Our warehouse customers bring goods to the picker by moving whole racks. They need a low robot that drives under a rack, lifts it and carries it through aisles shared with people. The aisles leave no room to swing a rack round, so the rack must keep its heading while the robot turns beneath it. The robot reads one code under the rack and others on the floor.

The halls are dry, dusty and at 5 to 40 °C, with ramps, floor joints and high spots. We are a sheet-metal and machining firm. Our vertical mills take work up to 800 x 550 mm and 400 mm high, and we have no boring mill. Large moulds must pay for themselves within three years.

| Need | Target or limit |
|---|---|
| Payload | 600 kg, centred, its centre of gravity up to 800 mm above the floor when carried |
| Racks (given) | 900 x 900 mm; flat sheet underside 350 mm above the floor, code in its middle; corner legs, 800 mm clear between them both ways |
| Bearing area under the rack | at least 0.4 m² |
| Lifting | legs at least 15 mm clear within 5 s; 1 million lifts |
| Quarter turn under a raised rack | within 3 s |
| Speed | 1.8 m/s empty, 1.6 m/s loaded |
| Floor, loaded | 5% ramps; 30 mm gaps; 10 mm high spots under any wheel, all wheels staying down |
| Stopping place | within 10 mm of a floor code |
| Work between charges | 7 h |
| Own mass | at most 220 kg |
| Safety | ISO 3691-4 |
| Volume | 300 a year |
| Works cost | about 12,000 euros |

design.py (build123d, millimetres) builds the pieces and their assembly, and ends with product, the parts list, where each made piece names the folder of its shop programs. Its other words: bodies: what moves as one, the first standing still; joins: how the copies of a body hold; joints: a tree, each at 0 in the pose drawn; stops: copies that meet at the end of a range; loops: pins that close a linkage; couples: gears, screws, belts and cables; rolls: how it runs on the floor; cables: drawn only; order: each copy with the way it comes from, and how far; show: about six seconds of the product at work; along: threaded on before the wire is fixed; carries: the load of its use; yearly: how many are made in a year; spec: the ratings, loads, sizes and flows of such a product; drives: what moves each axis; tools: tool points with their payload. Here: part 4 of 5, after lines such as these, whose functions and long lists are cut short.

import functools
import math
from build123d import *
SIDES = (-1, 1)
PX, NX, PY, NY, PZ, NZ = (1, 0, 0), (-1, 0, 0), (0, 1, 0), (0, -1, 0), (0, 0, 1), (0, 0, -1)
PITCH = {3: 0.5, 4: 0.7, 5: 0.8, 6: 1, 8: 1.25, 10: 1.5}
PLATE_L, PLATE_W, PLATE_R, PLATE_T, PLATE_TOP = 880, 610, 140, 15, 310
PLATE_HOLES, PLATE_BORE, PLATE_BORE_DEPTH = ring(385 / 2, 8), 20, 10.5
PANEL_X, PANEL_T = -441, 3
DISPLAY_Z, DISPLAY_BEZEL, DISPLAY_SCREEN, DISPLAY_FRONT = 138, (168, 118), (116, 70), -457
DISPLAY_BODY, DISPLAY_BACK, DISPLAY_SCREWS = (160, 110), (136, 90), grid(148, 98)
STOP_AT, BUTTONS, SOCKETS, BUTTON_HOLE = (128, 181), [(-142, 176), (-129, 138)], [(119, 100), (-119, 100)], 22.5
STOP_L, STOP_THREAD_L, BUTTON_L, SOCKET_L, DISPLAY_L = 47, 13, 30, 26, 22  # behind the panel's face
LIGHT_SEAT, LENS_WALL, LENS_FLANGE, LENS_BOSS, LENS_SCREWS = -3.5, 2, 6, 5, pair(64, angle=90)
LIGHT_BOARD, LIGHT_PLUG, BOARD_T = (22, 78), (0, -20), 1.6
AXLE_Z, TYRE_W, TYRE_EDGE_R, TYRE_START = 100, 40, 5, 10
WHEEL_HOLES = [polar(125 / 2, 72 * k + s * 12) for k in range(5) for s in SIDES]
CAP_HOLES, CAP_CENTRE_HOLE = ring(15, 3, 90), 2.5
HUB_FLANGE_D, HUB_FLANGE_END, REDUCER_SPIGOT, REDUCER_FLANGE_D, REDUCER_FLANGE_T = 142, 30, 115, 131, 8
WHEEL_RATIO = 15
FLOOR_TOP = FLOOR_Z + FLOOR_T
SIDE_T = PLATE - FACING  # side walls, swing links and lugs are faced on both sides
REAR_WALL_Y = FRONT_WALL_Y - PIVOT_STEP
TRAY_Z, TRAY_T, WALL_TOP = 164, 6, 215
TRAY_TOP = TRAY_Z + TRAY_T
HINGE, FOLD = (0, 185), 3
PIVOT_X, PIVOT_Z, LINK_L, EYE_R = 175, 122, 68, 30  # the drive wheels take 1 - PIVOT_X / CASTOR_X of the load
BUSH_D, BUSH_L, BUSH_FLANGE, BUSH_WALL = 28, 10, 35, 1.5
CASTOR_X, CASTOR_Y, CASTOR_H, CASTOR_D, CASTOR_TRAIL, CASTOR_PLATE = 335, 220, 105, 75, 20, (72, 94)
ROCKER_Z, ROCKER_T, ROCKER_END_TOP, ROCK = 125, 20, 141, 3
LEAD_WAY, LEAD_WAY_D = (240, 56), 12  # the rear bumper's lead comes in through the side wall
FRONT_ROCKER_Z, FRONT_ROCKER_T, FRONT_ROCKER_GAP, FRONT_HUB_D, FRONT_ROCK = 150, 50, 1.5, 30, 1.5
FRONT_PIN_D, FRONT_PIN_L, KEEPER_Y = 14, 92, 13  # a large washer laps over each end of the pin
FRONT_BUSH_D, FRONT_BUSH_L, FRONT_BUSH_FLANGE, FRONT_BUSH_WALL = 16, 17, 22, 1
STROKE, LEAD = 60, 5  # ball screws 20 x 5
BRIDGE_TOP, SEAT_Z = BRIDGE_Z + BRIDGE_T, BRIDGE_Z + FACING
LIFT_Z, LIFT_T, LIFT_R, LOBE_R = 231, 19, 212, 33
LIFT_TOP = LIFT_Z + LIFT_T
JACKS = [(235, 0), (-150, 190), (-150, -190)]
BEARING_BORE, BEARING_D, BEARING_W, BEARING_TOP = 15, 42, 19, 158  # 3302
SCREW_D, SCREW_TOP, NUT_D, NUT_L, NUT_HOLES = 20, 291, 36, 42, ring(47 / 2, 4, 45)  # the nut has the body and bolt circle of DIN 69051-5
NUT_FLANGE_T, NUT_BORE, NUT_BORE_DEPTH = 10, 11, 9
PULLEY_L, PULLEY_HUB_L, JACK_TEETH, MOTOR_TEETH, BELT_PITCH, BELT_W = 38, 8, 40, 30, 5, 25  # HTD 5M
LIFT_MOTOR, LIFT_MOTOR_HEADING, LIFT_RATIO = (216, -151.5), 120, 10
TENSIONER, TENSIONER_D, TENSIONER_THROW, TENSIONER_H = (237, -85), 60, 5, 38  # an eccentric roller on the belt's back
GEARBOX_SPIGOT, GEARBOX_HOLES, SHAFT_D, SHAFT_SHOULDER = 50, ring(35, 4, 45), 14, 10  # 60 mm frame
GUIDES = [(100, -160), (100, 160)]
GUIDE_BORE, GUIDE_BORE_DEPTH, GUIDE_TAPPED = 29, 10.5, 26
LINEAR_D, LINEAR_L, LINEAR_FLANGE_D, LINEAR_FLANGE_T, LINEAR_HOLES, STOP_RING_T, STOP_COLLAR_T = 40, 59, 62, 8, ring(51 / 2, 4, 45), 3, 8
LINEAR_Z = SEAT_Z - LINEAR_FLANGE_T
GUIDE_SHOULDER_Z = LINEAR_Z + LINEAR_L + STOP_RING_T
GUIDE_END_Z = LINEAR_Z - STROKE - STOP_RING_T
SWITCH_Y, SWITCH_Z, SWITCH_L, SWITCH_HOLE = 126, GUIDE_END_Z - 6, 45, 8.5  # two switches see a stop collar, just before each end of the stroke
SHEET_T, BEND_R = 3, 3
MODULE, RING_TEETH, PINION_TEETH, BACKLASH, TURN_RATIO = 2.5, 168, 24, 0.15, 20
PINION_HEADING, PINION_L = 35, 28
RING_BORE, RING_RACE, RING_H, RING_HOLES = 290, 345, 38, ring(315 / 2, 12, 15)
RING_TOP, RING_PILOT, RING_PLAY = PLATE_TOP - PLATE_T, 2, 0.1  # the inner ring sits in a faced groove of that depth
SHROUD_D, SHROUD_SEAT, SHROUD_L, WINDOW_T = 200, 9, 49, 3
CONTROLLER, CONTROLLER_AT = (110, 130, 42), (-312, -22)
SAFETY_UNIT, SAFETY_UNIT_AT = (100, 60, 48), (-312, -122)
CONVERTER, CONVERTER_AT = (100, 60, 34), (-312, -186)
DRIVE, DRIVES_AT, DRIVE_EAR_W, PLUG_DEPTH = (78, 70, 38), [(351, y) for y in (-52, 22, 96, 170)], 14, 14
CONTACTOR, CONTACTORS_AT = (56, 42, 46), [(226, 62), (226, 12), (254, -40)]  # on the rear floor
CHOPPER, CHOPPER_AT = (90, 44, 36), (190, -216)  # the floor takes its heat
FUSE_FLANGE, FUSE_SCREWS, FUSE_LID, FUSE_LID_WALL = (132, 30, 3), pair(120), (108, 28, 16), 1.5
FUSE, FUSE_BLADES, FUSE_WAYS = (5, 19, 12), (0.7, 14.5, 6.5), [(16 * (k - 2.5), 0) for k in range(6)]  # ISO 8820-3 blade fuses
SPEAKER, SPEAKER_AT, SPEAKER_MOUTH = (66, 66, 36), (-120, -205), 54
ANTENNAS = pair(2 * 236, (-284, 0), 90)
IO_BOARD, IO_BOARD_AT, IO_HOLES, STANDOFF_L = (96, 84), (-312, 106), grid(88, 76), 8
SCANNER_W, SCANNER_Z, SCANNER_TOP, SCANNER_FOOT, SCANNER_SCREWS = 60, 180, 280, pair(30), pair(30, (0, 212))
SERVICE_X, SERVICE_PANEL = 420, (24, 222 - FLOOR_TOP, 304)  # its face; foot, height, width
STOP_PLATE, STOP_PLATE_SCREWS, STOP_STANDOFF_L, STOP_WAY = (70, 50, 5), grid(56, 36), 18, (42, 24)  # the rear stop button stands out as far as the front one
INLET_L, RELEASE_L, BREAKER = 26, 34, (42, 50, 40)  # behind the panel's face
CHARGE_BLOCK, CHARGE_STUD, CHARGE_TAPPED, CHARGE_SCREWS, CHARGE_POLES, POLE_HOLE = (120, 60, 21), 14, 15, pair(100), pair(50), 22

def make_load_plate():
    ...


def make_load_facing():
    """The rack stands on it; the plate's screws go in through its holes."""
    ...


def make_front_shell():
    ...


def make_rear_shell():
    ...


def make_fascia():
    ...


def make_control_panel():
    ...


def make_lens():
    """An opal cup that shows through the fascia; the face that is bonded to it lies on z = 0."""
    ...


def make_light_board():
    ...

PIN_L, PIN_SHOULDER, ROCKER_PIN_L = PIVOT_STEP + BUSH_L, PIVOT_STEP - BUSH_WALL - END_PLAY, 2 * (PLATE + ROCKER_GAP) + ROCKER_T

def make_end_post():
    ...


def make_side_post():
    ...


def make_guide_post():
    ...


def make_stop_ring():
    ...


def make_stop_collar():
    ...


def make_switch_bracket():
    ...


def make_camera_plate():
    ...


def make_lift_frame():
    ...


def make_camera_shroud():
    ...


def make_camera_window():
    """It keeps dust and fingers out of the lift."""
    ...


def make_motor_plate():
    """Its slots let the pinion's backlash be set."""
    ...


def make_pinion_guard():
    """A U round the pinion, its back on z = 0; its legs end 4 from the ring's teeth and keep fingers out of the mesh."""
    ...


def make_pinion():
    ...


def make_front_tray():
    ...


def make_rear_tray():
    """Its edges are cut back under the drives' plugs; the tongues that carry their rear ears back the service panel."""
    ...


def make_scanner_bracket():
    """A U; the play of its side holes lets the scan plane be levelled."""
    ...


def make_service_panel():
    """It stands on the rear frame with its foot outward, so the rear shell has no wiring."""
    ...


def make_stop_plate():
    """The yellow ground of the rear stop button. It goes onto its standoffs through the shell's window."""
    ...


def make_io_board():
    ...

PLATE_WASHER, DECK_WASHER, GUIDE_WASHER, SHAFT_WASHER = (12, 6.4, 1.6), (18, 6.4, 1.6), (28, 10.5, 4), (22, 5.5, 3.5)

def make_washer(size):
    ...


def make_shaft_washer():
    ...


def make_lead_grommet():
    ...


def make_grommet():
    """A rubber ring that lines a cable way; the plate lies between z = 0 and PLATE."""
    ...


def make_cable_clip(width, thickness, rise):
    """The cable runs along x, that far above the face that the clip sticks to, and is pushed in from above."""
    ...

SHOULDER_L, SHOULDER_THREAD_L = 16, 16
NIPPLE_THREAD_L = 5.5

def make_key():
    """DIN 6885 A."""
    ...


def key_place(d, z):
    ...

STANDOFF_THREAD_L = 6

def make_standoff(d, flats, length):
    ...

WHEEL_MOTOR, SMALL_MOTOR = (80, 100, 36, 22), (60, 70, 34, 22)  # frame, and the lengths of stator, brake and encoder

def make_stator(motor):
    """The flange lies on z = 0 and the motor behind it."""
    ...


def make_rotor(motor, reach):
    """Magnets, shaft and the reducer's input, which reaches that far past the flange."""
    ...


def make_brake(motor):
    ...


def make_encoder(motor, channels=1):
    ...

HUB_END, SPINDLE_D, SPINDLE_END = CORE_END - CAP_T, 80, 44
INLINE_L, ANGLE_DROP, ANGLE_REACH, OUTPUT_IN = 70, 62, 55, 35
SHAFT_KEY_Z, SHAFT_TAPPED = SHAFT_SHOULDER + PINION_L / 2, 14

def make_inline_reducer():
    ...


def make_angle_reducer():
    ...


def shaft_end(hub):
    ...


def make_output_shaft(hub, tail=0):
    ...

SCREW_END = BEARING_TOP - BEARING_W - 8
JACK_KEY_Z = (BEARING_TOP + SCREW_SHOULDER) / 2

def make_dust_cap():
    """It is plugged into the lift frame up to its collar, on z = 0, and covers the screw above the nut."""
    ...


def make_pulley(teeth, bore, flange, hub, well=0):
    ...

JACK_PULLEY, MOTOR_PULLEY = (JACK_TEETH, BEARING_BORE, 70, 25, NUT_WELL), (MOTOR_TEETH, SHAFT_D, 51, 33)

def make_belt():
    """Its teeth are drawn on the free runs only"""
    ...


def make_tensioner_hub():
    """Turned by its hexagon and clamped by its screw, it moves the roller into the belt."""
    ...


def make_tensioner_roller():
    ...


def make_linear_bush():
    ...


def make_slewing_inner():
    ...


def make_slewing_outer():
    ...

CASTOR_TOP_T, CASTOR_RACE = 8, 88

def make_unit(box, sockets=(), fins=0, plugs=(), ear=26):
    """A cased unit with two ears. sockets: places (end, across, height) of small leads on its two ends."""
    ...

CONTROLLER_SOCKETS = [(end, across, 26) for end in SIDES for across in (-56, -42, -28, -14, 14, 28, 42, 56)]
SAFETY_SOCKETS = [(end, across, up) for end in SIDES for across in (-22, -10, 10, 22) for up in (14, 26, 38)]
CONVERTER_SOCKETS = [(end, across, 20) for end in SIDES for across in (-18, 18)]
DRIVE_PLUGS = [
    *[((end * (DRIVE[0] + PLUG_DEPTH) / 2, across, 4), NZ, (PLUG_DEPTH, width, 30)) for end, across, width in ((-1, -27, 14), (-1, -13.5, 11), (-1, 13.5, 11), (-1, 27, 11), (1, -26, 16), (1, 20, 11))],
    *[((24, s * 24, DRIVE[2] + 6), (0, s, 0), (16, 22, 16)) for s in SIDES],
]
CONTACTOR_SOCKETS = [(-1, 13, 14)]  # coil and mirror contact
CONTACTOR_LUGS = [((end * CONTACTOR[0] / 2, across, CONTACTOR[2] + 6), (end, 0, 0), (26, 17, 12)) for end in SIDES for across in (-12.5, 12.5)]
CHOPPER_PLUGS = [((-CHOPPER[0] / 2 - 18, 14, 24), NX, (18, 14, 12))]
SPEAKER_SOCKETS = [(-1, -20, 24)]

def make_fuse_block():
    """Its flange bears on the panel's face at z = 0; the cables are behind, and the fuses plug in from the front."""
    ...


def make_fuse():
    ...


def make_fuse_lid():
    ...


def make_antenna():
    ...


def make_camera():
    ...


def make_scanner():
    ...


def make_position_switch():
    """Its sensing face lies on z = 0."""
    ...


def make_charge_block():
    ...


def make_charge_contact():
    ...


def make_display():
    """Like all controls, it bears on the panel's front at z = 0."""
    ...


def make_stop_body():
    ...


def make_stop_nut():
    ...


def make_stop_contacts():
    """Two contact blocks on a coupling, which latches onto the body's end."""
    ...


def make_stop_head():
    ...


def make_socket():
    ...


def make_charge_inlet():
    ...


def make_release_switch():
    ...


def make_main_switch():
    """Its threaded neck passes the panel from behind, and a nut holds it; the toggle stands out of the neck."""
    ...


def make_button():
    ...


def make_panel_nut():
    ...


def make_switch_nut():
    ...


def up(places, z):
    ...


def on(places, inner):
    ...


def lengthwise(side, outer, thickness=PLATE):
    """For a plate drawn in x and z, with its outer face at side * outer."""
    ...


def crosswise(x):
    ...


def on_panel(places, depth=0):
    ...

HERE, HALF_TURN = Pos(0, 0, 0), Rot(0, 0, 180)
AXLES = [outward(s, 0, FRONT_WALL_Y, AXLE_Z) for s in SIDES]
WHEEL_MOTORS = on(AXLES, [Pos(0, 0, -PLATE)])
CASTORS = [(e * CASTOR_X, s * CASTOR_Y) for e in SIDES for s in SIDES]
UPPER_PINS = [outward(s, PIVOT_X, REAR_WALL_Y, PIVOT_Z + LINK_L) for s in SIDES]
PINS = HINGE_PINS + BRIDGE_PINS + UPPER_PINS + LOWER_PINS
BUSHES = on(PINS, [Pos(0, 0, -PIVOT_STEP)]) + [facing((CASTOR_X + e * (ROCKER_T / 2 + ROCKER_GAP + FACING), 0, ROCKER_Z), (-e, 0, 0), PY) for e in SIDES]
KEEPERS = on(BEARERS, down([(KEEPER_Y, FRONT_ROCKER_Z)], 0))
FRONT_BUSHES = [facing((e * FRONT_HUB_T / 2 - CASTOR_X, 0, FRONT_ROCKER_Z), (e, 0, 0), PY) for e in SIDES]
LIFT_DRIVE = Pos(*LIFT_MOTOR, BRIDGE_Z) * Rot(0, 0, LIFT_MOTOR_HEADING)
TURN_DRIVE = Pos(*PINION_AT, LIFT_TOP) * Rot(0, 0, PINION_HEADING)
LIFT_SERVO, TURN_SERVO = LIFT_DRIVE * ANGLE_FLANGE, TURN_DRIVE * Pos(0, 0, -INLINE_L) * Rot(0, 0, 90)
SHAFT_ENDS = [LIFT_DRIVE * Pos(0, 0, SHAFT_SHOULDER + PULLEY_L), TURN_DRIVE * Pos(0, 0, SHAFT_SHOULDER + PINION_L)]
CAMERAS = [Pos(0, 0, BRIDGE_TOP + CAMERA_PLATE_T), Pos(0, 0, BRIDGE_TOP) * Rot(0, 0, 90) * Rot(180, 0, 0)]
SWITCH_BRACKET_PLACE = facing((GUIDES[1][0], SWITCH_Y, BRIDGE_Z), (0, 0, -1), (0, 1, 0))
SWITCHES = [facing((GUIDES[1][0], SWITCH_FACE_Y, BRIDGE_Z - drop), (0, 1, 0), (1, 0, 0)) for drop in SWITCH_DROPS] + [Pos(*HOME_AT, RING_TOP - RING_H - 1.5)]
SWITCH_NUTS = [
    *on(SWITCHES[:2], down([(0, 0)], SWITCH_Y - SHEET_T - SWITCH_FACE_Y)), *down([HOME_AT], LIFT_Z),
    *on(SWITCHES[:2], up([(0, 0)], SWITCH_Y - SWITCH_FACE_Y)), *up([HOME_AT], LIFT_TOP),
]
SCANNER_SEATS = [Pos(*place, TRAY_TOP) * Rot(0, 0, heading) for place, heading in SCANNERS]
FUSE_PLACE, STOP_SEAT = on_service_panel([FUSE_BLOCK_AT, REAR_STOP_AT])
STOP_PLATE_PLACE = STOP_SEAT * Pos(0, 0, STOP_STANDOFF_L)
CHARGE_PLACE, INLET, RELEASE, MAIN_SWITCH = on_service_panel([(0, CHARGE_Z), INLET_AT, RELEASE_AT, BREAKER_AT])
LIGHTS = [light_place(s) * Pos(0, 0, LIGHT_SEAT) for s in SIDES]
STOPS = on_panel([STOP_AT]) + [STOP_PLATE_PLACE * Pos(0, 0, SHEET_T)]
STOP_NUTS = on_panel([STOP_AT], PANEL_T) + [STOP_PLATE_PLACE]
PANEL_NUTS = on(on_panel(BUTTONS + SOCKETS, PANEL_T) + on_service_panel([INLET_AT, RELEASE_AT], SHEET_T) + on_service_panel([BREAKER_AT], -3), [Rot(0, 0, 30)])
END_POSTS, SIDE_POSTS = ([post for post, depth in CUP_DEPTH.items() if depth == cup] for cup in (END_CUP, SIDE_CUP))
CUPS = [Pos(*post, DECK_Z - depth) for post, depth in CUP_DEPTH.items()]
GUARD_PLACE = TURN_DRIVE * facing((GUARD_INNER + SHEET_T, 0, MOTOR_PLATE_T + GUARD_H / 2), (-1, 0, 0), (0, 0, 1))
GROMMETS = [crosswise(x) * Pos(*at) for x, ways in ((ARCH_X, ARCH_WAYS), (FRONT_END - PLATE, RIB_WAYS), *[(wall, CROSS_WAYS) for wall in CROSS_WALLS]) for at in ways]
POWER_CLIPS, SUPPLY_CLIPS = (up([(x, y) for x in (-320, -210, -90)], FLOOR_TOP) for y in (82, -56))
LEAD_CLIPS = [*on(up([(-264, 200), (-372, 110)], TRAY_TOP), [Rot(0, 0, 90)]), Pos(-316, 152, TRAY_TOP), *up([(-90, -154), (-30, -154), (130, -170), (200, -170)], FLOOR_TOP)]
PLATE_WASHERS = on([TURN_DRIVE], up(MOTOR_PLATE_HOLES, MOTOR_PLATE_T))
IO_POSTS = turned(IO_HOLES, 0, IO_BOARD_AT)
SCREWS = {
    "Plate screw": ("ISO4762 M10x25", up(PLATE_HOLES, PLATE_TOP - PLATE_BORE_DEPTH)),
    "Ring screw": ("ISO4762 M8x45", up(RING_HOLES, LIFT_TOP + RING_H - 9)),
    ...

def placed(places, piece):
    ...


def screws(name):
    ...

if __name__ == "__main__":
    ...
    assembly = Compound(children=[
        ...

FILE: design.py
        *placed(up(JACKS, LIFT_TOP), make_dust_cap()),  # Dust cap
        *placed(up(JACKS, BEARING_TOP), make_pulley(*JACK_PULLEY)),  # Screw pulley
        LIFT_DRIVE * Pos(0, 0, SHAFT_SHOULDER) * make_pulley(*MOTOR_PULLEY),  # Motor pulley-1
        Pos(0, 0, BEARING_TOP + (PULLEY_L + PULLEY_HUB_L - BELT_W) / 2) * make_belt(),  # Lift belt-1
        Pos(*TENSIONER, BRIDGE_TOP) * make_tensioner_hub(),  # Tensioner hub-1
        Pos(*TENSIONER, BRIDGE_TOP) * make_tensioner_roller(),  # Tensioner roller-1
        *placed(on(up(JACKS, 0), [key_place(BEARING_BORE, JACK_KEY_Z)]) + on([LIFT_DRIVE, TURN_DRIVE], [key_place(SHAFT_D, SHAFT_KEY_Z)]), make_key()),  # Key
        LIFT_DRIVE * make_angle_reducer(),  # Lift reducer case-1
        LIFT_DRIVE * make_output_shaft(PULLEY_L, ANGLE_DROP - OUTPUT_IN + 8),  # Lift reducer shaft-1
        LIFT_SERVO * make_stator(SMALL_MOTOR),  # Lift motor stator-1
        LIFT_SERVO * make_rotor(SMALL_MOTOR, ANGLE_REACH - 7.5),  # Lift motor rotor-1
        LIFT_SERVO * make_brake(SMALL_MOTOR),  # Lift brake-1
        LIFT_SERVO * make_encoder(SMALL_MOTOR),  # Lift encoder-1
        *placed(SHAFT_ENDS, make_shaft_washer()),  # Shaft washer
        *placed(up(GUIDES, LINEAR_Z), make_linear_bush()),  # Linear bush
        *placed(up(GUIDES, GUIDE_END_Z), make_guide_post()),  # Guide post
        *placed(up(GUIDES, GUIDE_SHOULDER_Z - STOP_RING_T) + up(GUIDES, GUIDE_END_Z), make_stop_ring()),  # Stop buffer
        *placed(up(GUIDES, GUIDE_END_Z - STOP_COLLAR_T), make_stop_collar()),  # Stop collar
        *placed(up(GUIDES, LIFT_TOP - GUIDE_BORE_DEPTH), make_washer(GUIDE_WASHER)),  # Guide washer
        SWITCH_BRACKET_PLACE * make_switch_bracket(),  # Switch bracket-1
        *placed(SWITCHES, make_position_switch()),  # Position switch
        *placed(SWITCH_NUTS, make_switch_nut()),  # Switch nut
        Pos(0, 0, BRIDGE_TOP) * make_camera_plate(),  # Camera plate-1
        *placed(CAMERAS, make_camera()),  # Code camera
        Pos(0, 0, LIFT_Z) * make_lift_frame(),  # Lift frame-1
        Pos(0, 0, LIFT_TOP - SHROUD_SEAT) * make_camera_window(),  # Camera window-1
        Pos(0, 0, LIFT_TOP - SHROUD_SEAT + WINDOW_T) * make_camera_shroud(),  # Camera shroud-1
        Pos(0, 0, LIFT_TOP) * make_slewing_inner(),  # Slewing bearing inner ring-1
        Pos(0, 0, LIFT_TOP) * make_slewing_outer(),  # Slewing bearing gear ring-1
        TURN_DRIVE * make_motor_plate(),  # Motor plate-1
        GUARD_PLACE * make_pinion_guard(),  # Pinion guard-1
        *placed(PLATE_WASHERS, make_washer(PLATE_WASHER)),  # Motor plate washer
        TURN_DRIVE * make_inline_reducer(),  # Turn reducer case-1
        TURN_DRIVE * make_output_shaft(PINION_L),  # Turn reducer shaft-1
        TURN_SERVO * make_stator(SMALL_MOTOR),  # Turn motor stator-1
        TURN_SERVO * make_rotor(SMALL_MOTOR, INLINE_L - OUTPUT_IN - 0.5),  # Turn motor rotor-1
        TURN_SERVO * make_brake(SMALL_MOTOR),  # Turn brake-1
        TURN_SERVO * make_encoder(SMALL_MOTOR, channels=2),  # Turn encoder-1
        TURN_DRIVE * Pos(0, 0, SHAFT_SHOULDER) * make_pinion(),  # Pinion-1
        Pos(0, 0, RING_TOP) * make_load_plate(),  # Load plate-1
        Pos(0, 0, PLATE_TOP) * make_load_facing(),  # Load facing-1
        Pos(0, 0, TRAY_Z) * make_front_tray(),  # Front tray-1
        Pos(0, 0, TRAY_Z) * make_rear_tray(),  # Rear tray-1
        *placed(up([CONTROLLER_AT], TRAY_TOP), make_unit(CONTROLLER, CONTROLLER_SOCKETS, 12)),  # Navigation controller
        *placed(up([SAFETY_UNIT_AT], TRAY_TOP), make_unit(SAFETY_UNIT, SAFETY_SOCKETS)),  # Safety controller
        *placed(up([CONVERTER_AT], TRAY_TOP), make_unit(CONVERTER, CONVERTER_SOCKETS, 6)),  # Converter
        *placed(up(DRIVES_AT, TRAY_TOP), make_unit(DRIVE, fins=7, plugs=DRIVE_PLUGS, ear=DRIVE_EAR_W)),  # Servo drive
        *placed(up(CONTACTORS_AT, FLOOR_TOP), make_unit(CONTACTOR, CONTACTOR_SOCKETS, plugs=CONTACTOR_LUGS)),  # Contactor
        Pos(*CHOPPER_AT, FLOOR_TOP) * make_unit(CHOPPER, fins=5, plugs=CHOPPER_PLUGS),  # Braking chopper-1
        FUSE_PLACE * make_fuse_block(),  # Fuse block-1
        *placed(on([FUSE_PLACE], up(FUSE_WAYS, FUSE_FLANGE[2])), make_fuse()),  # Fuse
        FUSE_PLACE * Pos(0, 0, FUSE_FLANGE[2]) * make_fuse_lid(),  # Fuse lid-1
        *placed(up([SPEAKER_AT], FLOOR_TOP), make_unit(SPEAKER, SPEAKER_SOCKETS)),  # Loudspeaker
        *placed(up(ANTENNAS, TRAY_TOP), make_antenna()),  # Antenna
        *placed(up(IO_POSTS, TRAY_TOP), make_standoff(3, 5.5, STANDOFF_L)),  # Standoff
        *placed(up([IO_BOARD_AT], TRAY_TOP + STANDOFF_L), make_io_board()),  # IO board
        *placed(SCANNER_SEATS, make_scanner_bracket()),  # Scanner bracket
        *placed(on(SCANNER_SEATS, [Pos(0, 0, SCANNER_Z - TRAY_TOP)]), make_scanner()),  # Laser scanner
        Pos(SERVICE_X - SHEET_T, 0, FLOOR_TOP) * HALF_TURN * make_service_panel(),  # Service panel-1
        *placed(on([STOP_SEAT], up(STOP_PLATE_SCREWS, 0)), make_standoff(4, 7, STOP_STANDOFF_L)),  # Stop standoff
        STOP_PLATE_PLACE * make_stop_plate(),  # Stop plate-1
        MAIN_SWITCH * make_main_switch(),  # Main switch-1
        INLET * make_charge_inlet(),  # Charge inlet-1
        RELEASE * make_release_switch(),  # Brake release switch-1
        CHARGE_PLACE * make_charge_block(),  # Charge block-1
        *placed(on([CHARGE_PLACE], up(CHARGE_POLES, 0)), make_charge_contact()),  # Charge contact
        *placed(GROMMETS, make_grommet()),  # Grommet
        lengthwise(-1, REAR_WALL_Y, SIDE_T) * Pos(*LEAD_WAY) * make_lead_grommet(),  # Lead grommet-1
        *placed(POWER_CLIPS, make_cable_clip(14, 7, 6)),  # Power cable clip
        *placed(SUPPLY_CLIPS, make_cable_clip(5, 5, 6)),  # Supply clip
        *placed(LEAD_CLIPS, make_cable_clip(4, 4, 4)),  # Lead clip
        *placed(up(END_POSTS, FLOOR_TOP), make_end_post()),  # End post
        *placed(up(SIDE_POSTS, FLOOR_TOP), make_side_post()),  # Side post
        HERE * make_front_shell(),  # Front shell-1
        HERE * make_rear_shell(),  # Rear shell-1
        *placed(CUPS, make_washer(DECK_WASHER)),  # Deck washer
        HERE * make_fascia(),  # Fascia-1
        crosswise(PANEL_X) * make_control_panel(),  # Control panel-1
        *placed(on_panel([(0, DISPLAY_Z)]), make_display()),  # Display
        *placed(STOPS, make_stop_body()),  # Emergency stop body
        *placed(STOPS, make_stop_head()),  # Emergency stop head
        *placed(STOP_NUTS, make_stop_nut()),  # Emergency stop nut
        *placed(STOPS, make_stop_contacts()),  # Emergency stop contacts
        *placed(on_panel(BUTTONS), make_button()),  # Push button
        *placed(on_panel(SOCKETS), make_socket()),  # Service socket
        *placed(PANEL_NUTS, make_panel_nut()),  # Panel nut
        *placed(LIGHTS, make_lens()),  # Light lens
        *placed(on(LIGHTS, [Pos(0, 0, -LENS_BOSS - BOARD_T)]), make_light_board()),  # Light board
        *screws("Plate screw"),  # Plate screw
        *screws("Ring screw"),  # Ring screw
        *screws("Wheel screw"),  # Wheel screw
        *screws("Cap screw"),  # Cap screw
        *screws("Reducer screw"),  # Reducer screw
        *screws("Pin screw"),  # Pin screw
        *screws("Castor screw"),  # Castor screw
        *screws("Pad screw"),  # Pad screw
        *screws("Keeper screw"),  # Keeper screw
        *screws("Front wall screw"),  # Front wall screw
        *screws("Rear wall screw"),  # Rear wall screw
        *screws("Front floor screw"),  # Front floor screw
        *screws("Rear floor screw"),  # Rear floor screw
        *screws("Lug screw"),  # Lug screw
        *screws("Battery screw"),  # Battery screw
        *screws("Housing screw"),  # Housing screw
        *screws("Nut screw"),  # Nut screw
        *screws("Linear bush screw"),  # Linear bush screw
        *screws("Guide screw"),  # Guide screw
        *screws("Collar screw"),  # Collar screw
        *screws("Lift motor screw"),  # Lift motor screw
        *screws("Tensioner screw"),  # Tensioner screw
        *screws("Turn motor screw"),  # Turn motor screw
        *screws("Motor plate screw"),  # Motor plate screw
        *screws("Shaft screw"),  # Shaft screw
        *screws("Camera plate screw"),  # Camera plate screw
        *screws("Camera screw"),  # Camera screw
        *screws("Switch bracket screw"),  # Switch bracket screw
        *screws("Tray screw"),  # Tray screw
        *screws("Front unit screw"),  # Front unit screw
        *screws("Drive screw"),  # Drive screw
        *screws("Contactor screw"),  # Contactor screw
        *screws("Fuse block screw"),  # Fuse block screw
        *screws("Stop plate screw"),  # Stop plate screw
        *screws("Bracket screw"),  # Bracket screw
        *screws("Scanner screw"),  # Scanner screw
        *screws("Charge block screw"),  # Charge block screw
        *screws("Service panel screw"),  # Service panel screw
        *screws("Board screw"),  # Board screw
        *screws("Display screw"),  # Display screw
        *screws("Panel screw"),  # Panel screw
        *screws("Light screw"),  # Light screw
        *screws("Post screw"),  # Post screw
        *screws("Deck screw"),  # Deck screw
        *screws("Hem screw"),  # Hem screw
    ])

# ---------------------------------------------------------------- product

STEEL, FRAME_STEEL, ALUMINIUM, SHEET_ALUMINIUM = "mild steel S235", "structural steel S355", "aluminium 6061-T6", "aluminium 5052-H32"
BEARER_STEEL = "alloy steel 42CrMo4"  # bar that comes quenched and tempered, 28 to 34 HRC
FRAME_PAINT, TEAL = "#2b2e2e paint", "#52ab9c paint"


def made(names, material, finish):
    return {name: {"folder": name.lower().replace(" ", "_"), "material": material, "finish": finish} for name in names.split(", ")}


def bought(name, material, finish, grams, threads=(), **more):
    return {"bought": name, "material": material, "finish": finish, "grams": grams, **({"threads": list(threads)} if threads else {}), **more}


def tapped(d, places, z0, z1, pitch=None, male=False):
    return [{"male": male, "d": d, "pitch": pitch or PITCH[d], "from": [u, v, z0], "to": [u, v, z1]} for u, v in places]


def thread(d, pitch, z0, z1):
    return tapped(d, [(0, 0)], z0, z1, pitch, male=True)


def motor_pieces(name, unit, grams):
    looks = (("motor stator", "steel", "black paint"), ("motor rotor", "steel", "bright steel"), ("brake", "steel", "zinc steel"), ("encoder", "PA6", "dark grey plastic"))
    return {f"{name} {part}": bought(unit, material, finish, g) for (part, material, finish), g in zip(looks, grams)}


MIDDLE = [(0, 0)]
THREAD_LOCK = "thread lock, medium strength"
BESIDE_PLASTIC = ("Display screw", "Panel screw", "Light screw", "Deck screw", "Hem screw", "Scanner screw")  # fitted dry
WHEEL_UNIT = "wheel drive: servo motor 48 V 750 W 2.39 N m 3000 rpm, spring brake 4 N m, two-channel encoder, planetary hub reducer 15:1 with bearings and lip seal"
LIFT_UNIT = "servo motor 48 V 400 W 1.27 N m 3000 rpm, spring brake 1.3 N m, absolute encoder, right-angle planetary reducer 10:1"
TURN_UNIT = "servo motor 48 V 400 W 1.27 N m 3000 rpm, spring brake 1.3 N m, two-channel absolute encoder, planetary reducer 20:1"
CASTOR_UNIT = "twin-wheel swivel castor 75 x 2 x 28, polyurethane on steel, plate 72 x 94, 400 kg"
LEAD_SCREW = "rolled ball screw 20 x 5, C7, thread 105 long, end machined, with a flange nut 36 x 42 of three circuits, 11 kN, wipers, tapped flange with a grease port"
TENSION_UNIT = "eccentric belt tension roller 60 x 28, sealed ball bearings, throw 5, for M10"
SCREW_BEARING = "double-row angular contact ball bearing 3302-2RS, 15 x 42 x 19"
SLEWING = "four-point slewing ring bearing 290 x 425 x 47, sealed, outer gear module 2.5, 168 teeth"
STOP_UNIT = "emergency stop button 22 mm, 35 mm head, twist release, 2 NC"
FUSE_UNIT = "rear-fed panel fuse block 58 V with two feed bars, return bars and a push-on lid, blade fuses 2 x 30 A, 2 x 15 A, 40 A and 7.5 A"
CHARGE_UNIT = "charging contact block, 2 poles, 60 V 35 A"
LIFT_SHAFT_THREAD, TURN_SHAFT_THREAD = (tapped(5, MIDDLE, shaft_end(hub), shaft_end(hub) - SHAFT_TAPPED) for hub in (PULLEY_L, PINION_L))

PIECES = {
    **made("Front floor, Front side wall, Battery arch, Front rocker, Floor rib, Battery runner", FRAME_STEEL, FRAME_PAINT),
    **made("Rocker bearer", BEARER_STEEL, FRAME_PAINT),
    **made("Rear floor, Rear side wall, Inner cross wall, Outer cross wall, Skirt, Bumper rail, Corner tab, Rocker", FRAME_STEEL, FRAME_PAINT),
    **made("Lift bridge, Bridge lug, Link lug, Front rib, Rear rib, Side rib", FRAME_STEEL, FRAME_PAINT),
    **made("Castor pad, Swing link, Camera plate, Switch bracket, Scanner bracket", STEEL, "zinc steel"),
    **made("Motor plate, Pinion guard, Service panel", STEEL, FRAME_PAINT),
    **made("Pivot pin, Rocker pin", "steel C45", "blackened steel"),
    **made("Guide post", "steel C45", "ground steel"),
    **made("Bearing housing, Stop collar", "free-cutting steel 11SMnPb30", "blackened steel"),
    **made("Pinion", "alloy steel 42CrMo4", "blackened steel"),
    **made("Wheel core, End post, Side post", ALUMINIUM, "aluminium"),
    **made("Lift frame, Camera shroud", ALUMINIUM, "#141414 paint"),
    **made("Load plate", ALUMINIUM, "#6a686b paint"),
    **made("Front tray, Rear tray", SHEET_ALUMINIUM, "aluminium"),
    **made("Wheel cap", SHEET_ALUMINIUM, "#303333 paint"),
    **made("Control panel", STEEL, "#303030 paint"),
    **made("Stop plate", STEEL, "yellow paint"),
    **made("Front shell, Rear shell", "ABS", TEAL),
    **made("Fascia", "PC-ABS", "#262626 plastic"),
    **made("Light lens", "PC", "white plastic"),
    **made("Camera window", "acrylic", "clear"),
    **made("Tyre", "TPU", "black rubber"),  # 93 Shore A
    **made("Fold buffer", "TPU", "yellow plastic"),
    **made("Load facing, Stop buffer", "rubber NBR", "black rubber"),
    **made("IO board", "FR4", "green"),
    **made("Light board", "FR4", "white"),
    **{name: {"bought": size, "finish": "black steel", **({} if name in BESIDE_PLASTIC else {"lock": THREAD_LOCK})} for name, (size, _) in SCREWS.items()},
    "Frame dowel": {"bought": "ISO2338 6x20"},
    "Lug dowel": {"bought": "ISO2338 6x20"},
    "Switch nut": {"bought": "ISO4035 M8x1"},
    "Motor plate washer": {"bought": "ISO7089 M6"},
    "Grommet": bought("oblong rubber grommet for a slot 80 x 28 in 12 mm plate", "rubber EPDM", "black rubber", 8),
    "Lead grommet": bought("rubber grommet 12 x 9 for 11 mm plate", "rubber EPDM", "black rubber", 1.3),
    "Supply clip": bought("self-adhesive cable clip for 5 mm, base 20 x 17", "PA6", "black plastic", 0.8),
    "Power cable clip": bought("self-adhesive cable clip for flat twin 14 x 7, base 20 x 17", "PA6", "black plastic", 1),
    "Lead clip": bought("self-adhesive cable clip for 4 mm, base 20 x 17", "PA6", "black plastic", 0.7),
    "Bumper": bought("pressure-sensitive safety edge 17 x 14, 8k2 end resistor, self-adhesive", "rubber EPDM", "black rubber", 170),
    "Bush": bought("flanged composite bush 25 x 28 x 10, flange 35", "mild steel strip with sintered bronze and PTFE lining", "tin-plated steel", 15),
    "Front rocker bush": bought("flanged composite bush 14 x 16 x 17, flange 22", "mild steel strip with sintered bronze and PTFE lining", "tin-plated steel", 7),
    "Front rocker pin": bought("precision shaft 14 f8 x 92, hardened and ground, ends chamfered", "hardened steel", "ground steel", 110),
    "Thrust ring": bought("support ring DIN 988 S 25 x 35 x 2, hardened and ground", "hardened steel", "ground steel", 7),
    "Front thrust ring": bought("support ring DIN 988 S 14 x 20 x 1.5, hardened and ground", "hardened steel", "ground steel", 1.9),
    "Keeper washer": bought("large washer ISO 7093 M6", "steel", "black steel", 3),
    "Fold stop screw": bought("shoulder screw ISO 7379 12 x 16, M10", "steel", "black steel", 39, thread(10, PITCH[10], 0, -SHOULDER_THREAD_L), lock=THREAD_LOCK),
    "Castor plate": bought(CASTOR_UNIT, "steel", "zinc steel", 500),
    "Castor fork": bought(CASTOR_UNIT, "steel", "zinc steel", 450),
    "Castor wheel": bought(CASTOR_UNIT, "polyurethane on steel", "black rubber", 820),
    "Wheel reducer carrier": bought(WHEEL_UNIT, "steel", "grey steel", 3200),
    "Wheel reducer hub": bought(WHEEL_UNIT, "steel", "blackened steel", 2200, tapped(6, WHEEL_HOLES, HUB_FLANGE_END, TYRE_START) + tapped(4, CAP_HOLES, HUB_END, SPINDLE_END + 0.2)),
    **motor_pieces("Wheel", WHEEL_UNIT, (2100, 800, 700, 100)),
    **motor_pieces("Lift", LIFT_UNIT, (900, 350, 400, 70)),
    **motor_pieces("Turn", TURN_UNIT, (900, 350, 400, 70)),
    "Lift reducer case": bought(LIFT_UNIT, "steel", "aluminium", 1500, tapped(5, GEARBOX_HOLES, 0, -12)),
    "Lift reducer shaft": bought(LIFT_UNIT, "steel", "bright steel", 260, LIFT_SHAFT_THREAD),
    "Turn reducer case": bought(TURN_UNIT, "steel", "aluminium", 950, tapped(5, GEARBOX_HOLES, 0, -12)),
    "Turn reducer shaft": bought(TURN_UNIT, "steel", "bright steel", 200, TURN_SHAFT_THREAD),
    "Screw bearing outer ring": bought(SCREW_BEARING, "bearing steel", "ground steel", 75),
    "Screw bearing inner ring": bought(SCREW_BEARING, "bearing steel", "ground steel", 55),
    "Circlip": bought("bore circlip DIN 472 42 x 1.75, groove 44.5 x 1.85", "spring steel", "black steel", 6, flexible=True),
    "Lock nut": bought("self-locking shaft nut M15x1", "steel", "black steel", 10, tapped(BEARING_BORE, MIDDLE, 0, -5, 1)),
    "Lead screw": bought(LEAD_SCREW, "bearing steel, hardened", "bright steel", 310, thread(BEARING_BORE, 1, SCREW_END, SCREW_END + 10)),
    "Lift nut": bought(LEAD_SCREW, "bearing steel, hardened", "ground steel", 300, tapped(6, NUT_HOLES, 0, -NUT_FLANGE_T)),
    "Grease nipple": bought("grease nipple M6, DIN 71412 C, 90 degrees", "zinc steel", "zinc steel", 8.3, thread(6, PITCH[6], -NIPPLE_THREAD_L, 0)),
    "Dust cap": bought("push-in protective cap 24 x 55 with collar", "LDPE", "black plastic", 3.5),
    "Tensioner hub": bought(TENSION_UNIT, "steel", "zinc steel", 230),
    "Tensioner roller": bought(TENSION_UNIT, "steel", "bright steel", 260),
    "Screw pulley": bought("timing pulley HTD 5M, 40 teeth, 25 mm belt, bore 15, keyway, hub turned down to 25, recessed 40 x 10", "aluminium 6061", "aluminium", 230),
    "Motor pulley": bought("timing pulley HTD 5M, 30 teeth, 25 mm belt, bore 14, keyway", "aluminium 6061", "aluminium", 130),
    "Lift belt": bought("timing belt HTD 5M, 5 mm pitch, 25 wide, polyurethane with steel cords, endless, 1550 long, 310 teeth", "rubber", "black rubber", 180, flexible=True),
    "Key": bought("parallel key DIN6885 A 5 x 5 x 20, steel C45", "steel C45", "bright steel", 4),
    "Shaft washer": bought("countersunk shaft end washer GN 184, 22 x 3.5, for M5", "steel", "blackened steel", 9),
    "Deck washer": bought("large washer ISO 7093 M6", "steel", "black steel", 3),
    "Guide washer": bought("hardened thick washer DIN 6340 M10", "hardened steel", "black steel", 17),
    "Linear bush": bought("flanged linear plain bush 25 x 40 x 59 with a polymer liner, dry running, 6 kN", "aluminium", "aluminium", 140),
    "Slewing bearing inner ring": bought(SLEWING, "bearing steel", "blackened steel", 8300),
    "Slewing bearing gear ring": bought(SLEWING, "bearing steel", "blackened steel", 12300, tapped(10, PLATE_HOLES, RING_TOP - LIFT_TOP, RING_TOP - LIFT_TOP - 25)),
    "Position switch": bought("safety inductive proximity sensor M8, 24 V, 2 mm, PL d, two safe PNP outputs", "nickel brass", "nickel", 20, thread(8, 1, 0, -SWITCH_L + 5)),
    "Code camera": bought("code reading camera with ring light, 24 V 4 W, Ethernet", "aluminium", "black paint", 200),
    "Battery": bought("LiFePO4 battery 48 V 30 Ah with BMS, protection, thermistors, on/off input and one fused port for load and charge, which a charger wakes, steel case with handle", "steel", "#27496d paint", 15000),
    "Navigation controller": bought("navigation controller with IMU, Wi-Fi, Ethernet switch and CAN, 24 V 25 W", "aluminium", "dark grey paint", 750),
    "Safety controller": bought("safety controller 24 V 6 W, PL d: inputs for contacts, 8k2 edges, scanners, two safety switches and three encoders, field switching, signal contacts, delayed outputs of 4 A", "PA6", "yellow plastic", 380),
    "Converter": bought("DC-DC converter 48 V to 24 V 8 A, fused", "aluminium", "aluminium", 380),
    "Servo drive": bought("servo drive 48 V 20 A, 60 A peak, soft start, CAN, safe torque off, brake output with its own supply and release input, home input, with its plugs", "aluminium", "black paint", 370),
    "Contactor": bought("two-pole DC contactor 60 V 100 A, coil 24 V 3 W with suppressor, mirror contact, covered M6 studs with lugs", "PA6", "black plastic", 270),
    "Main switch": bought("two-pole DC circuit breaker and isolator 80 A 60 V, either polarity, lockable toggle, M22 neck, covered M6 studs with lugs", "PA6", "red plastic", 240, thread(22, 1, 7, -SHEET_T)),
    "Fuse block": bought(FUSE_UNIT, "PA6", "black plastic", 160),
    "Fuse": bought(FUSE_UNIT, "PA6", "green plastic", 1.5),
    "Fuse lid": bought(FUSE_UNIT, "PA6", "black plastic", 11),

    "Braking chopper": bought("braking chopper with resistor for a 48 V bus, opens at 59 V, 4 kW peak, 3 kJ a stop, thermal cut-out", "aluminium", "aluminium", 320),
    "Charge inlet": bought("touch-proof charging socket 22 mm with cap, 2 poles 60 V 20 A and 2 poles 24 V 5 A", "PA6", "black plastic", 30, thread(22, 1, 0, -INLET_L)),
    "Brake release switch": bought("rotary selector switch 22 mm, two positions, 3 changeover contacts 24 V 3 A", "PA6", "black plastic", 35, thread(22, 1, 0, -RELEASE_L)),
    "Loudspeaker": bought("cased loudspeaker 8 ohm 5 W", "ABS", "black plastic", 150),
    "Antenna": bought("Wi-Fi puck antenna 2.4 and 5 GHz, M6 stud", "ABS", "black plastic", 30, thread(6, PITCH[6], 0, -TRAY_T)),
    "Standoff": bought("male-female hexagon standoff M3 x 8 + 6, 5.5 across flats, brass", "brass", "brass", 1.78, thread(3, PITCH[3], -0.75, -6) + tapped(3, MIDDLE, STANDOFF_L, 2)),
    "Stop standoff": bought("male-female hexagon standoff M4 x 18 + 6, 7 across flats, steel", "steel", "zinc steel", 6, thread(4, PITCH[4], -1.5 * PITCH[4], -STANDOFF_THREAD_L) + tapped(4, MIDDLE, STOP_STANDOFF_L, STOP_STANDOFF_L - STANDOFF_THREAD_L), lock=THREAD_LOCK),
    "Laser scanner": bought("safety laser scanner 270 degrees, PL d, 24 V 4 W, Ethernet, switched fields, two safe outputs", "PC", "black plastic", 300, [{"male": False, "d": 4, "pitch": PITCH[4], "from": [u, s * SCANNER_W / 2, z - SCANNER_Z], "to": [u, s * (SCANNER_W / 2 - 9), z - SCANNER_Z]} for u, z in SCANNER_SCREWS for s in SIDES]),
    "Charge block": bought(CHARGE_UNIT, "PA6-GF30", "black plastic", 150, tapped(6, CHARGE_SCREWS, 0, CHARGE_TAPPED)),
    "Charge contact": bought(CHARGE_UNIT, "copper", "copper", 70),
    "Display": bought("5 inch touch display, Ethernet, 24 V 4 W", "ABS", "#383838 plastic", 380, tapped(3, DISPLAY_SCREWS, 0, 8)),
    "Emergency stop body": bought(STOP_UNIT, "PA6", "black plastic", 14, thread(22, 1.5, 0, -STOP_THREAD_L)),
    "Emergency stop nut": bought(STOP_UNIT, "PA6", "grey plastic", 4, tapped(22, MIDDLE, 0, -6, 1.5)),
    "Emergency stop contacts": bought(STOP_UNIT, "PA6", "grey plastic", 28),
    "Emergency stop head": bought(STOP_UNIT, "PA6", "#d8303a plastic", 12),
    "Push button": bought("lit push button 22 mm, 30 mm bezel, momentary, 24 V", "stainless steel 304", "white plastic", 35, thread(22, 1, 0, -BUTTON_L)),
    "Service socket": bought("panel feed-through socket RJ45, 22 mm", "PA6", "black plastic", 20, thread(22, 1, 0, -SOCKET_L)),
    "Panel nut": bought("hex lock nut M22x1, 26 across flats", "brass", "nickel", 5, tapped(22, MIDDLE, 0, -3, 1)),
}


def of(names, *numbers):
    """Copies of the pieces named, by their numbers; a lone piece needs none."""
    return [f"{name}-{k}" for name in names.split(", ") for k in numbers or (1,)]


def share(name, k=1, parts=1):
    """The k-th of so many equal shares of a kind of screw."""
    count = len(SCREWS[name][1]) // parts
    return of(name, *range((k - 1) * count + 1, k * count + 1))


def shares(name, parts, *which):
    return [copy for k in which for copy in share(name, k, parts)]


BOTH, THREE, FOUR = (1, 2), (1, 2, 3), (1, 2, 3, 4)
HANDS = {1: "left", 2: "right"}
BODIES = {
    "front frame": of("Front floor"),
    "rear frame": of("Rear floor, Inner cross wall, Outer cross wall, Rear tray, Fuse block, Fuse lid, Braking chopper, Service panel, Stop plate, Lead grommet, Charge block, Main switch, Charge inlet, Brake release switch, Rear shell")
    + of("Rear side wall, Fold stop screw, Fold buffer, Charge contact", *BOTH) + of("Skirt, Corner tab, Hem screw", 3, 4) + of("Panel nut", 5, 6, 7) + of("Servo drive, Stop standoff", *FOUR) + of("Contactor", *THREE)
    + of("Bumper rail, Bumper, Scanner bracket, Laser scanner, Emergency stop body, Emergency stop head, Emergency stop nut, Emergency stop contacts", 2) + of("Grommet", *range(5, 11)) + of("Lead clip", 6, 7) + of("End post, Side post", 3, 4)
    + of("Bush", 1, 2, 9, 10) + of("Pivot pin", 5, 6) + shares("Pin screw", len(PINS), 5, 6) + of("Deck washer, Deck screw, Post screw, Tray screw, Scanner screw", 5, 6, 7, 8) + of("Bracket screw", 3, 4)
    + share("Drive screw") + share("Contactor screw") + share("Fuse block screw") + share("Charge block screw") + share("Service panel screw")
    + share("Stop plate screw") + share("Rear wall screw") + share("Rear floor screw") + of("Frame dowel", *range(9, 13)) + of("Fuse", *range(1, 7)),
    "front rocker": of("Front rocker") + of("Castor pad, Castor plate, Front rocker bush", *BOTH) + share("Pad screw", 1, 2) + share("Castor screw", 1, 2),
    "rocker": of("Rocker, Rocker pin") + of("Castor pad, Castor plate", 3, 4) + of("Thrust ring", *BOTH) + share("Pad screw", 2, 2) + share("Castor screw", 2, 2),
    "bridge": of("Lift bridge, Front rib, Rear rib, Tensioner hub, Tensioner screw, Camera plate, Switch bracket, Lift belt, Lift reducer case, Lift motor stator, Lift brake, Lift encoder")
    + of("Bridge lug, Link lug", *BOTH) + of("Bush", 3, 4) + of("Pivot pin", 7, 8) + shares("Pin screw", len(PINS), 7, 8)
    + of("Bearing housing, Screw bearing outer ring, Circlip", *THREE) + of("Side rib, Linear bush, Code camera, Position switch", *BOTH) + of("Switch nut", 1, 2, 4, 5) + of("Lug dowel", *range(1, 9))
    + [copy for name in ("Lug screw", "Housing screw", "Linear bush screw", "Lift motor screw", "Camera plate screw", "Camera screw", "Switch bracket screw") for copy in share(name)],
    "lift frame": of("Lift frame, Camera window, Camera shroud, Slewing bearing inner ring, Motor plate, Pinion guard, Turn reducer case, Turn motor stator, Turn brake, Turn encoder") + of("Lift nut, Grease nipple, Dust cap", *THREE)
    + of("Guide post, Stop collar, Guide washer", *BOTH) + of("Stop buffer, Motor plate washer", *FOUR) + of("Position switch, Switch nut", 3) + of("Switch nut", 6)
    + [copy for name in ("Ring screw", "Nut screw", "Guide screw", "Collar screw", "Turn motor screw", "Motor plate screw") for copy in share(name)],
    "turntable": of("Load plate, Load facing, Slewing bearing gear ring") + share("Plate screw"),
    "pinion": of("Pinion, Turn reducer shaft") + of("Key", 5) + of("Shaft washer, Shaft screw", 2),
    "turn rotor": of("Turn motor rotor"),
    "motor pulley": of("Motor pulley, Lift reducer shaft, Shaft washer, Shaft screw") + of("Key", 4),
    "lift rotor": of("Lift motor rotor"),
    "tensioner": of("Tensioner roller"),
    **{f"screw {k}": of("Lead screw, Screw pulley, Screw bearing inner ring, Lock nut, Key", k) for k in THREE},
    **{f"{hand} link": of("Swing link", k) + of("Bush", 4 + k, 6 + k) for k, hand in HANDS.items()},
    **{f"{hand} wheel": of("Wheel reducer hub, Wheel core, Tyre, Wheel cap", k) + share("Wheel screw", k, 2) + share("Cap screw", k, 2) for k, hand in HANDS.items()},
    **{f"{hand} rotor": of("Wheel motor rotor", k) for k, hand in HANDS.items()},
    **{f"castor {k} fork": of("Castor fork", k) for k in FOUR},
    **{f"castor {k} wheel": of("Castor wheel", k) for k in FOUR},
}


def hinge(name, base, moves, at, axis, **more):
    return {"name": name, "type": "hinge", "on": base, "moves": moves, "at": list(at), "axis": list(axis), **more}


def way(place):
    return tuple(round(v, 4) for v in Plane(place).z_dir)


JOINTS = [
    *[hinge(f"{hand} wheel", "front frame", f"{hand} wheel", AXLES[k - 1].position, PY) for k, hand in HANDS.items()],
    {"name": "lift", "type": "slide", "on": "bridge", "moves": "lift frame", "at": [*GUIDES[0], BRIDGE_TOP], "axis": PZ, "range": [0, STROKE]},
    hinge("turntable", "lift frame", "turntable", (0, 0, LIFT_TOP + RING_H / 2), PZ),
    # With the fold and a rocker under each end, all six wheels keep their share of the load on an uneven floor.
    # With 600 kg centred 800 high each drive wheel has 1860 N, and 1630 N in a stop at 1.5 m/s2, which asks a friction of 0.37.
    # Fold and rockers have no drive or spring: the floor under the wheels sets them
    hinge("fold", "front frame", "rear frame", (HINGE[0], 0, HINGE[1]), PY, range=[-FOLD, FOLD], holds_by="load"),
    hinge("rock", "rear frame", "rocker", (CASTOR_X, 0, ROCKER_Z), PX, range=[-ROCK, ROCK], holds_by="load"),
    hinge("front rock", "front frame", "front rocker", (-CASTOR_X, 0, FRONT_ROCKER_Z), PX, range=[-FRONT_ROCK, FRONT_ROCK], holds_by="load"),
    hinge("bridge pivot", "front frame", "bridge", (-PIVOT_X, 0, PIVOT_Z), PY),
    *[hinge(f"{hand} link", "rear frame", f"{hand} link", UPPER_PINS[k - 1].position, PY) for k, hand in HANDS.items()],
    *[hinge(f"{hand} rotor", "front frame", f"{hand} rotor", WHEEL_MOTORS[k - 1].position, PY) for k, hand in HANDS.items()],
    *[hinge(f"screw {k}", "bridge", f"screw {k}", (*JACKS[k - 1], BEARING_TOP - BEARING_W / 2), PZ) for k in THREE],
    hinge("motor pulley", "bridge", "motor pulley", LIFT_DRIVE.position, PZ),
    hinge("tensioner", "bridge", "tensioner", (*TENSIONER, BRIDGE_TOP + TENSIONER_H / 2), PZ),
    hinge("lift rotor", "bridge", "lift rotor", LIFT_SERVO.position, way(LIFT_SERVO)),
    hinge("pinion", "lift frame", "pinion", TURN_DRIVE.position, PZ),
    hinge("turn rotor", "lift frame", "turn rotor", TURN_SERVO.position, PZ),
    *[hinge(f"castor {k} swivel", "front rocker" if x < 0 else "rocker", f"castor {k} fork", (x, y, CASTOR_RACE), PZ) for k, (x, y) in zip(FOUR, CASTORS)],
    *[hinge(f"castor {k} wheel", f"castor {k} fork", f"castor {k} wheel", (x + CASTOR_TRAIL, y, CASTOR_D / 2), PY) for k, (x, y) in zip(FOUR, CASTORS)],
]

COUPLES = [
    *[{"follows": f"{hand} rotor", "drive": f"{hand} wheel", "ratio": -WHEEL_RATIO, "between": of("Wheel motor rotor, Wheel reducer hub", k), "unit": True} for k, hand in HANDS.items()],
    *[{"follows": f"screw {k}", "drive": "lift", "ratio": -360 / LEAD, "between": of("Lead screw, Lift nut", k), "unit": True} for k in THREE],
    {"follows": "motor pulley", "drive": "screw 1", "between": of("Motor pulley, Screw pulley"), "belt": "Lift belt-1"},  # the same belt drives screws 2 and 3
    {"follows": "tensioner", "drive": "motor pulley", "between": of("Tensioner roller, Motor pulley"), "belt": "Lift belt-1", "crossed": True},
    {"follows": "lift rotor", "drive": "motor pulley", "ratio": LIFT_RATIO, "between": of("Lift motor rotor, Lift reducer shaft"), "unit": True},
    {"follows": "pinion", "drive": "turntable", "ratio": -RING_TEETH / PINION_TEETH, "between": of("Pinion, Slewing bearing gear ring")},
    {"follows": "turn rotor", "drive": "pinion", "ratio": TURN_RATIO, "between": of("Turn motor rotor, Turn reducer shaft"), "unit": True},
]

# Wheels: 2.39 N m x 15 x 0.88. Turntable: 1.27 N m x 20 x 7 x 0.9.
# Lift: the ball screws (efficiency 0.85 with their bearings) lift 34 N for each N of belt pull, so 8.8 kN takes 260 N, or 0.67 of the motor's 1.27 N m.
#   They run back: 6.4 kN puts 0.35 N m on the motor's spring brake of 1.3 N m, and 145 N on the steel-cord belt.
# The servo drives limit the lift's force and the turntable's peak to spare belt and teeth.
DRIVES = [
    *[{"joint": f"{hand} wheel", "by": of("Wheel motor stator, Wheel motor rotor", k), "rated": 31, "peak": 94, "speed": 1200, "brake": True} for k, hand in HANDS.items()],
    {"joint": "lift", "by": of("Lift motor stator, Lift motor rotor"), "rated": 8800, "peak": 12000, "speed": 15, "brake": True},
    {"joint": "turntable", "by": of("Turn motor stator, Turn motor rotor"), "rated": 160, "peak": 240, "speed": 60, "brake": True},
]


def joined(how, *pairs):
    return [[a, b, how] for many, b in pairs for a in many]


CROSS_MEMBERS = of("Battery arch, Floor rib") + of("Rocker bearer", *BOTH) + of("Inner cross wall, Outer cross wall")
JOINS = [
    # MAG fillet welds
    *joined("weld", (of("Battery runner, Skirt, Corner tab", *BOTH) + of("Bumper rail"), "Front floor-1"), (of("Skirt, Corner tab", 3, 4) + of("Bumper rail", 2), "Rear floor-1")),
    *joined("weld", (of("Front rib, Rear rib") + of("Side rib", *BOTH), "Lift bridge-1"), *[(of("Front rib, Rear rib"), f"Side rib-{k}") for k in BOTH]),
    ["Pinion guard-1", "Motor plate-1", "weld"],
    # Bushes are sold oversize for their H7 seats and are drawn as pressed
    *[[f"Bush-{k}", host, "press"] for k, host in enumerate(of("Rear side wall, Bridge lug, Swing link, Swing link", *BOTH) + of("Inner cross wall, Outer cross wall"), 1)],
    ["Rocker pin-1", "Rocker-1", "press"],
    *joined("press", (of("Front rocker bush", *BOTH), "Front rocker-1"), (of("Lug dowel", *range(1, 9)), "Lift bridge-1"), (of("Dust cap", *THREE), "Lift frame-1")),
    *joined("press", *[(of("Frame dowel", 2 * k - 1, 2 * k), member) for k, member in enumerate(CROSS_MEMBERS, 1)]),
    *joined("press", (of("Fuse", *range(1, 7)) + of("Fuse lid"), "Fuse block-1")),  # by hand: the blades into spring contacts, the lid over its rim
    ["Lead grommet-1", "Rear side wall-1", "snap"],
    *[[*of("Circlip, Bearing housing", k), "snap"] for k in THREE],
    *[[f"Grommet-{k}", host, "snap"] for k, host in enumerate(of("Battery arch, Floor rib", 1, 1) + of("Inner cross wall, Outer cross wall", 1, 1, 1), 1)],
    *[[*of("Tyre, Wheel core", k), "overmould"] for k in BOTH],
    *[[f"Stop buffer-{k}", f"Guide post-{2 - k % 2}", "press"] for k in FOUR],
    *[[*of("Bumper, Bumper rail", k), "glue"] for k in BOTH],
    *joined("glue", (of("Light lens", *BOTH) + of("Front shell"), "Fascia-1"), (of("Camera window, Camera shroud"), "Lift frame-1"), (of("Load facing"), "Load plate-1")),
    *joined("glue", (of("Power cable clip, Supply clip", *THREE) + of("Lead clip", 4, 5), "Front floor-1"), (of("Lead clip", *THREE), "Front tray-1"), (of("Lead clip", 6, 7), "Rear floor-1")),
]


def put(copies, source=None, travel=None, **more):
    return {"put": copies, **({"from": list(source)} if source else {}), **({"travel": travel} if travel else {}), **more}


def drive_in(name, k=1, parts=1):
    """Steps that put a share of a kind of screw in, each along its own axis."""
    size, places = SCREWS[name]
    ways = {}
    for copy in share(name, k, parts):
        ways.setdefault(way(places[int(copy.rpartition("-")[2]) - 1]), []).append(copy)
    return [put(copies, source, float(size.partition("x")[2]) + 2) for source, copies in ways.items()]


def group(name, *steps):
    return {"group": name, "steps": list(steps)}


def pin_in(k):
    return [put(of("Pivot pin", k), way(PINS[k - 1]), PIN_L + 2), *drive_in("Pin screw", k, len(PINS))]


def bush_in(k):
    return put(of("Bush", k), way(BUSHES[k - 1]), BUSH_L + 1)


def castor(k):
    return of("Castor plate, Castor fork, Castor wheel", k)


def side_of(k):
    return NY if k % 2 else PY


def dowelled(k, *more, source=PY, travel=12):
    """A cross member gets its two dowels and is plugged into the left side wall, or onto the rear rocker's pin."""
    return [group(f"member {k}", put([CROSS_MEMBERS[k - 1]]), *[put(of("Frame dowel", n), side_of(n), 12) for n in (2 * k - 1, 2 * k)], *more), put([f"@member {k}"], source, travel)]


def keeper(k):
    return [put(of("Keeper washer", k), way(KEEPERS[k - 1]), 5), *drive_in("Keeper screw", k, 2)]


def jack(k):
    return [
        group(f"housing {k}", put(of("Bearing housing", k)), put(of("Screw bearing outer ring, Screw bearing inner ring", k), PZ, 30), put(of("Circlip", k), PZ, 10)),
        put([f"@housing {k}"], NZ, 30), *drive_in("Housing screw", k, 3),
        group(f"jack {k}", put(of("Lead screw, Lift nut", k)), put(of("Key", k), PX, 10), put(of("Screw pulley", k), NZ, 60)),
        put([f"@jack {k}"], PZ, 40), put(of("Lock nut", k), NZ, 12),
    ]


ORDER = [
    put(of("Front floor")),
    put(of("Battery runner", *BOTH), PZ, 60), put(of("Bumper rail"), PZ, 250), put(of("Skirt", *BOTH), PZ, 60), put(of("Corner tab", *BOTH), NZ, 10),
    put(of("Power cable clip, Supply clip", *THREE) + of("Lead clip", 4, 5), PZ, 60),
    group(
        "front ladder", put(of("Front side wall")), *dowelled(1), *dowelled(2), *dowelled(3, put(of("Front thrust ring"), PX, 5)), *dowelled(4, put(of("Front thrust ring", 2), NX, 5), *keeper(2)),
        put(of("Front side wall", 2), PY, 12), *drive_in("Front wall screw"),
    ),
    put(["@front ladder"], PZ, 60), *drive_in("Front floor screw"),
    group("front rocker", put(of("Front rocker")), *[put(of("Front rocker bush", k), way(FRONT_BUSHES[k - 1]), FRONT_BUSH_L + 1) for k in BOTH]),
    put(["@front rocker"], PZ, 110), put(of("Front rocker pin"), NX, FRONT_PIN_L + 2), *keeper(1), put(of("Castor pad", *BOTH), NZ, 100), *drive_in("Pad screw", 1, 2),
    put(of("End post, Side post", *BOTH), PZ, 260), *drive_in("Post screw", 1, 2), put(of("Grommet", *FOUR), PX, 16),
    *[step for k in BOTH for step in (put(castor(k), NZ, 110), *drive_in("Castor screw", k, 4))],
    put(of("Loudspeaker"), PZ, 150), *drive_in("Front unit screw", 4, 4),
    group(
        "rear frame", put(of("Rear floor")), put(of("Bumper rail", 2), PZ, 250), put(of("Skirt", 3, 4), PZ, 60), put(of("Corner tab", 3, 4), NZ, 10),
        group(
            "rear ladder", put(of("Rocker")), put(of("Rocker pin"), NX, ROCKER_PIN_L),
            *[step for k, end in zip(BOTH, (NX, PX)) for step in (put(of("Thrust ring", k), end, 16), *dowelled(4 + k, bush_in(8 + k), source=end, travel=16))],
            *[put(of("Rear side wall", k), side_of(k), 12) for k in BOTH], *drive_in("Rear wall screw"), bush_in(1), bush_in(2),
        ),
        put(["@rear ladder"], PZ, 60), *drive_in("Rear floor screw"),  # a setting bar in the two hinge bushes holds the walls' free ends meanwhile
        put(of("Grommet", 5, 6, 7), NX, 16), put(of("Grommet", 8, 9, 10), PX, 16), put(of("Lead grommet"), NY, 16), put(of("Lead clip", 6, 7), PZ, 200),
        put(of("Contactor", *THREE) + of("Braking chopper"), PZ, 200), *drive_in("Contactor screw"),
        put(of("End post", 3, 4), PZ, 260), *drive_in("Post screw", 3, 4),
        put(of("Castor pad", 3, 4), NZ, 100), *drive_in("Pad screw", 2, 2), *[step for k in (3, 4) for step in (put(castor(k), NZ, 110), *drive_in("Castor screw", k, 4))],
    ),
    put(["@rear frame"], PX, 260), *pin_in(1), *pin_in(2),
    *[step for k in BOTH for step in (put(of("Fold buffer", k), side_of(k), 20), put(of("Fold stop screw", k), side_of(k), 30))],
    *[step for k in BOTH for step in (put(of("Wheel reducer carrier, Wheel reducer hub, Wheel motor stator, Wheel motor rotor, Wheel brake, Wheel encoder", k), side_of(k), 240), *drive_in("Reducer screw", k, 2))],
    put(of("Battery"), NX, 420), *drive_in("Battery screw"),
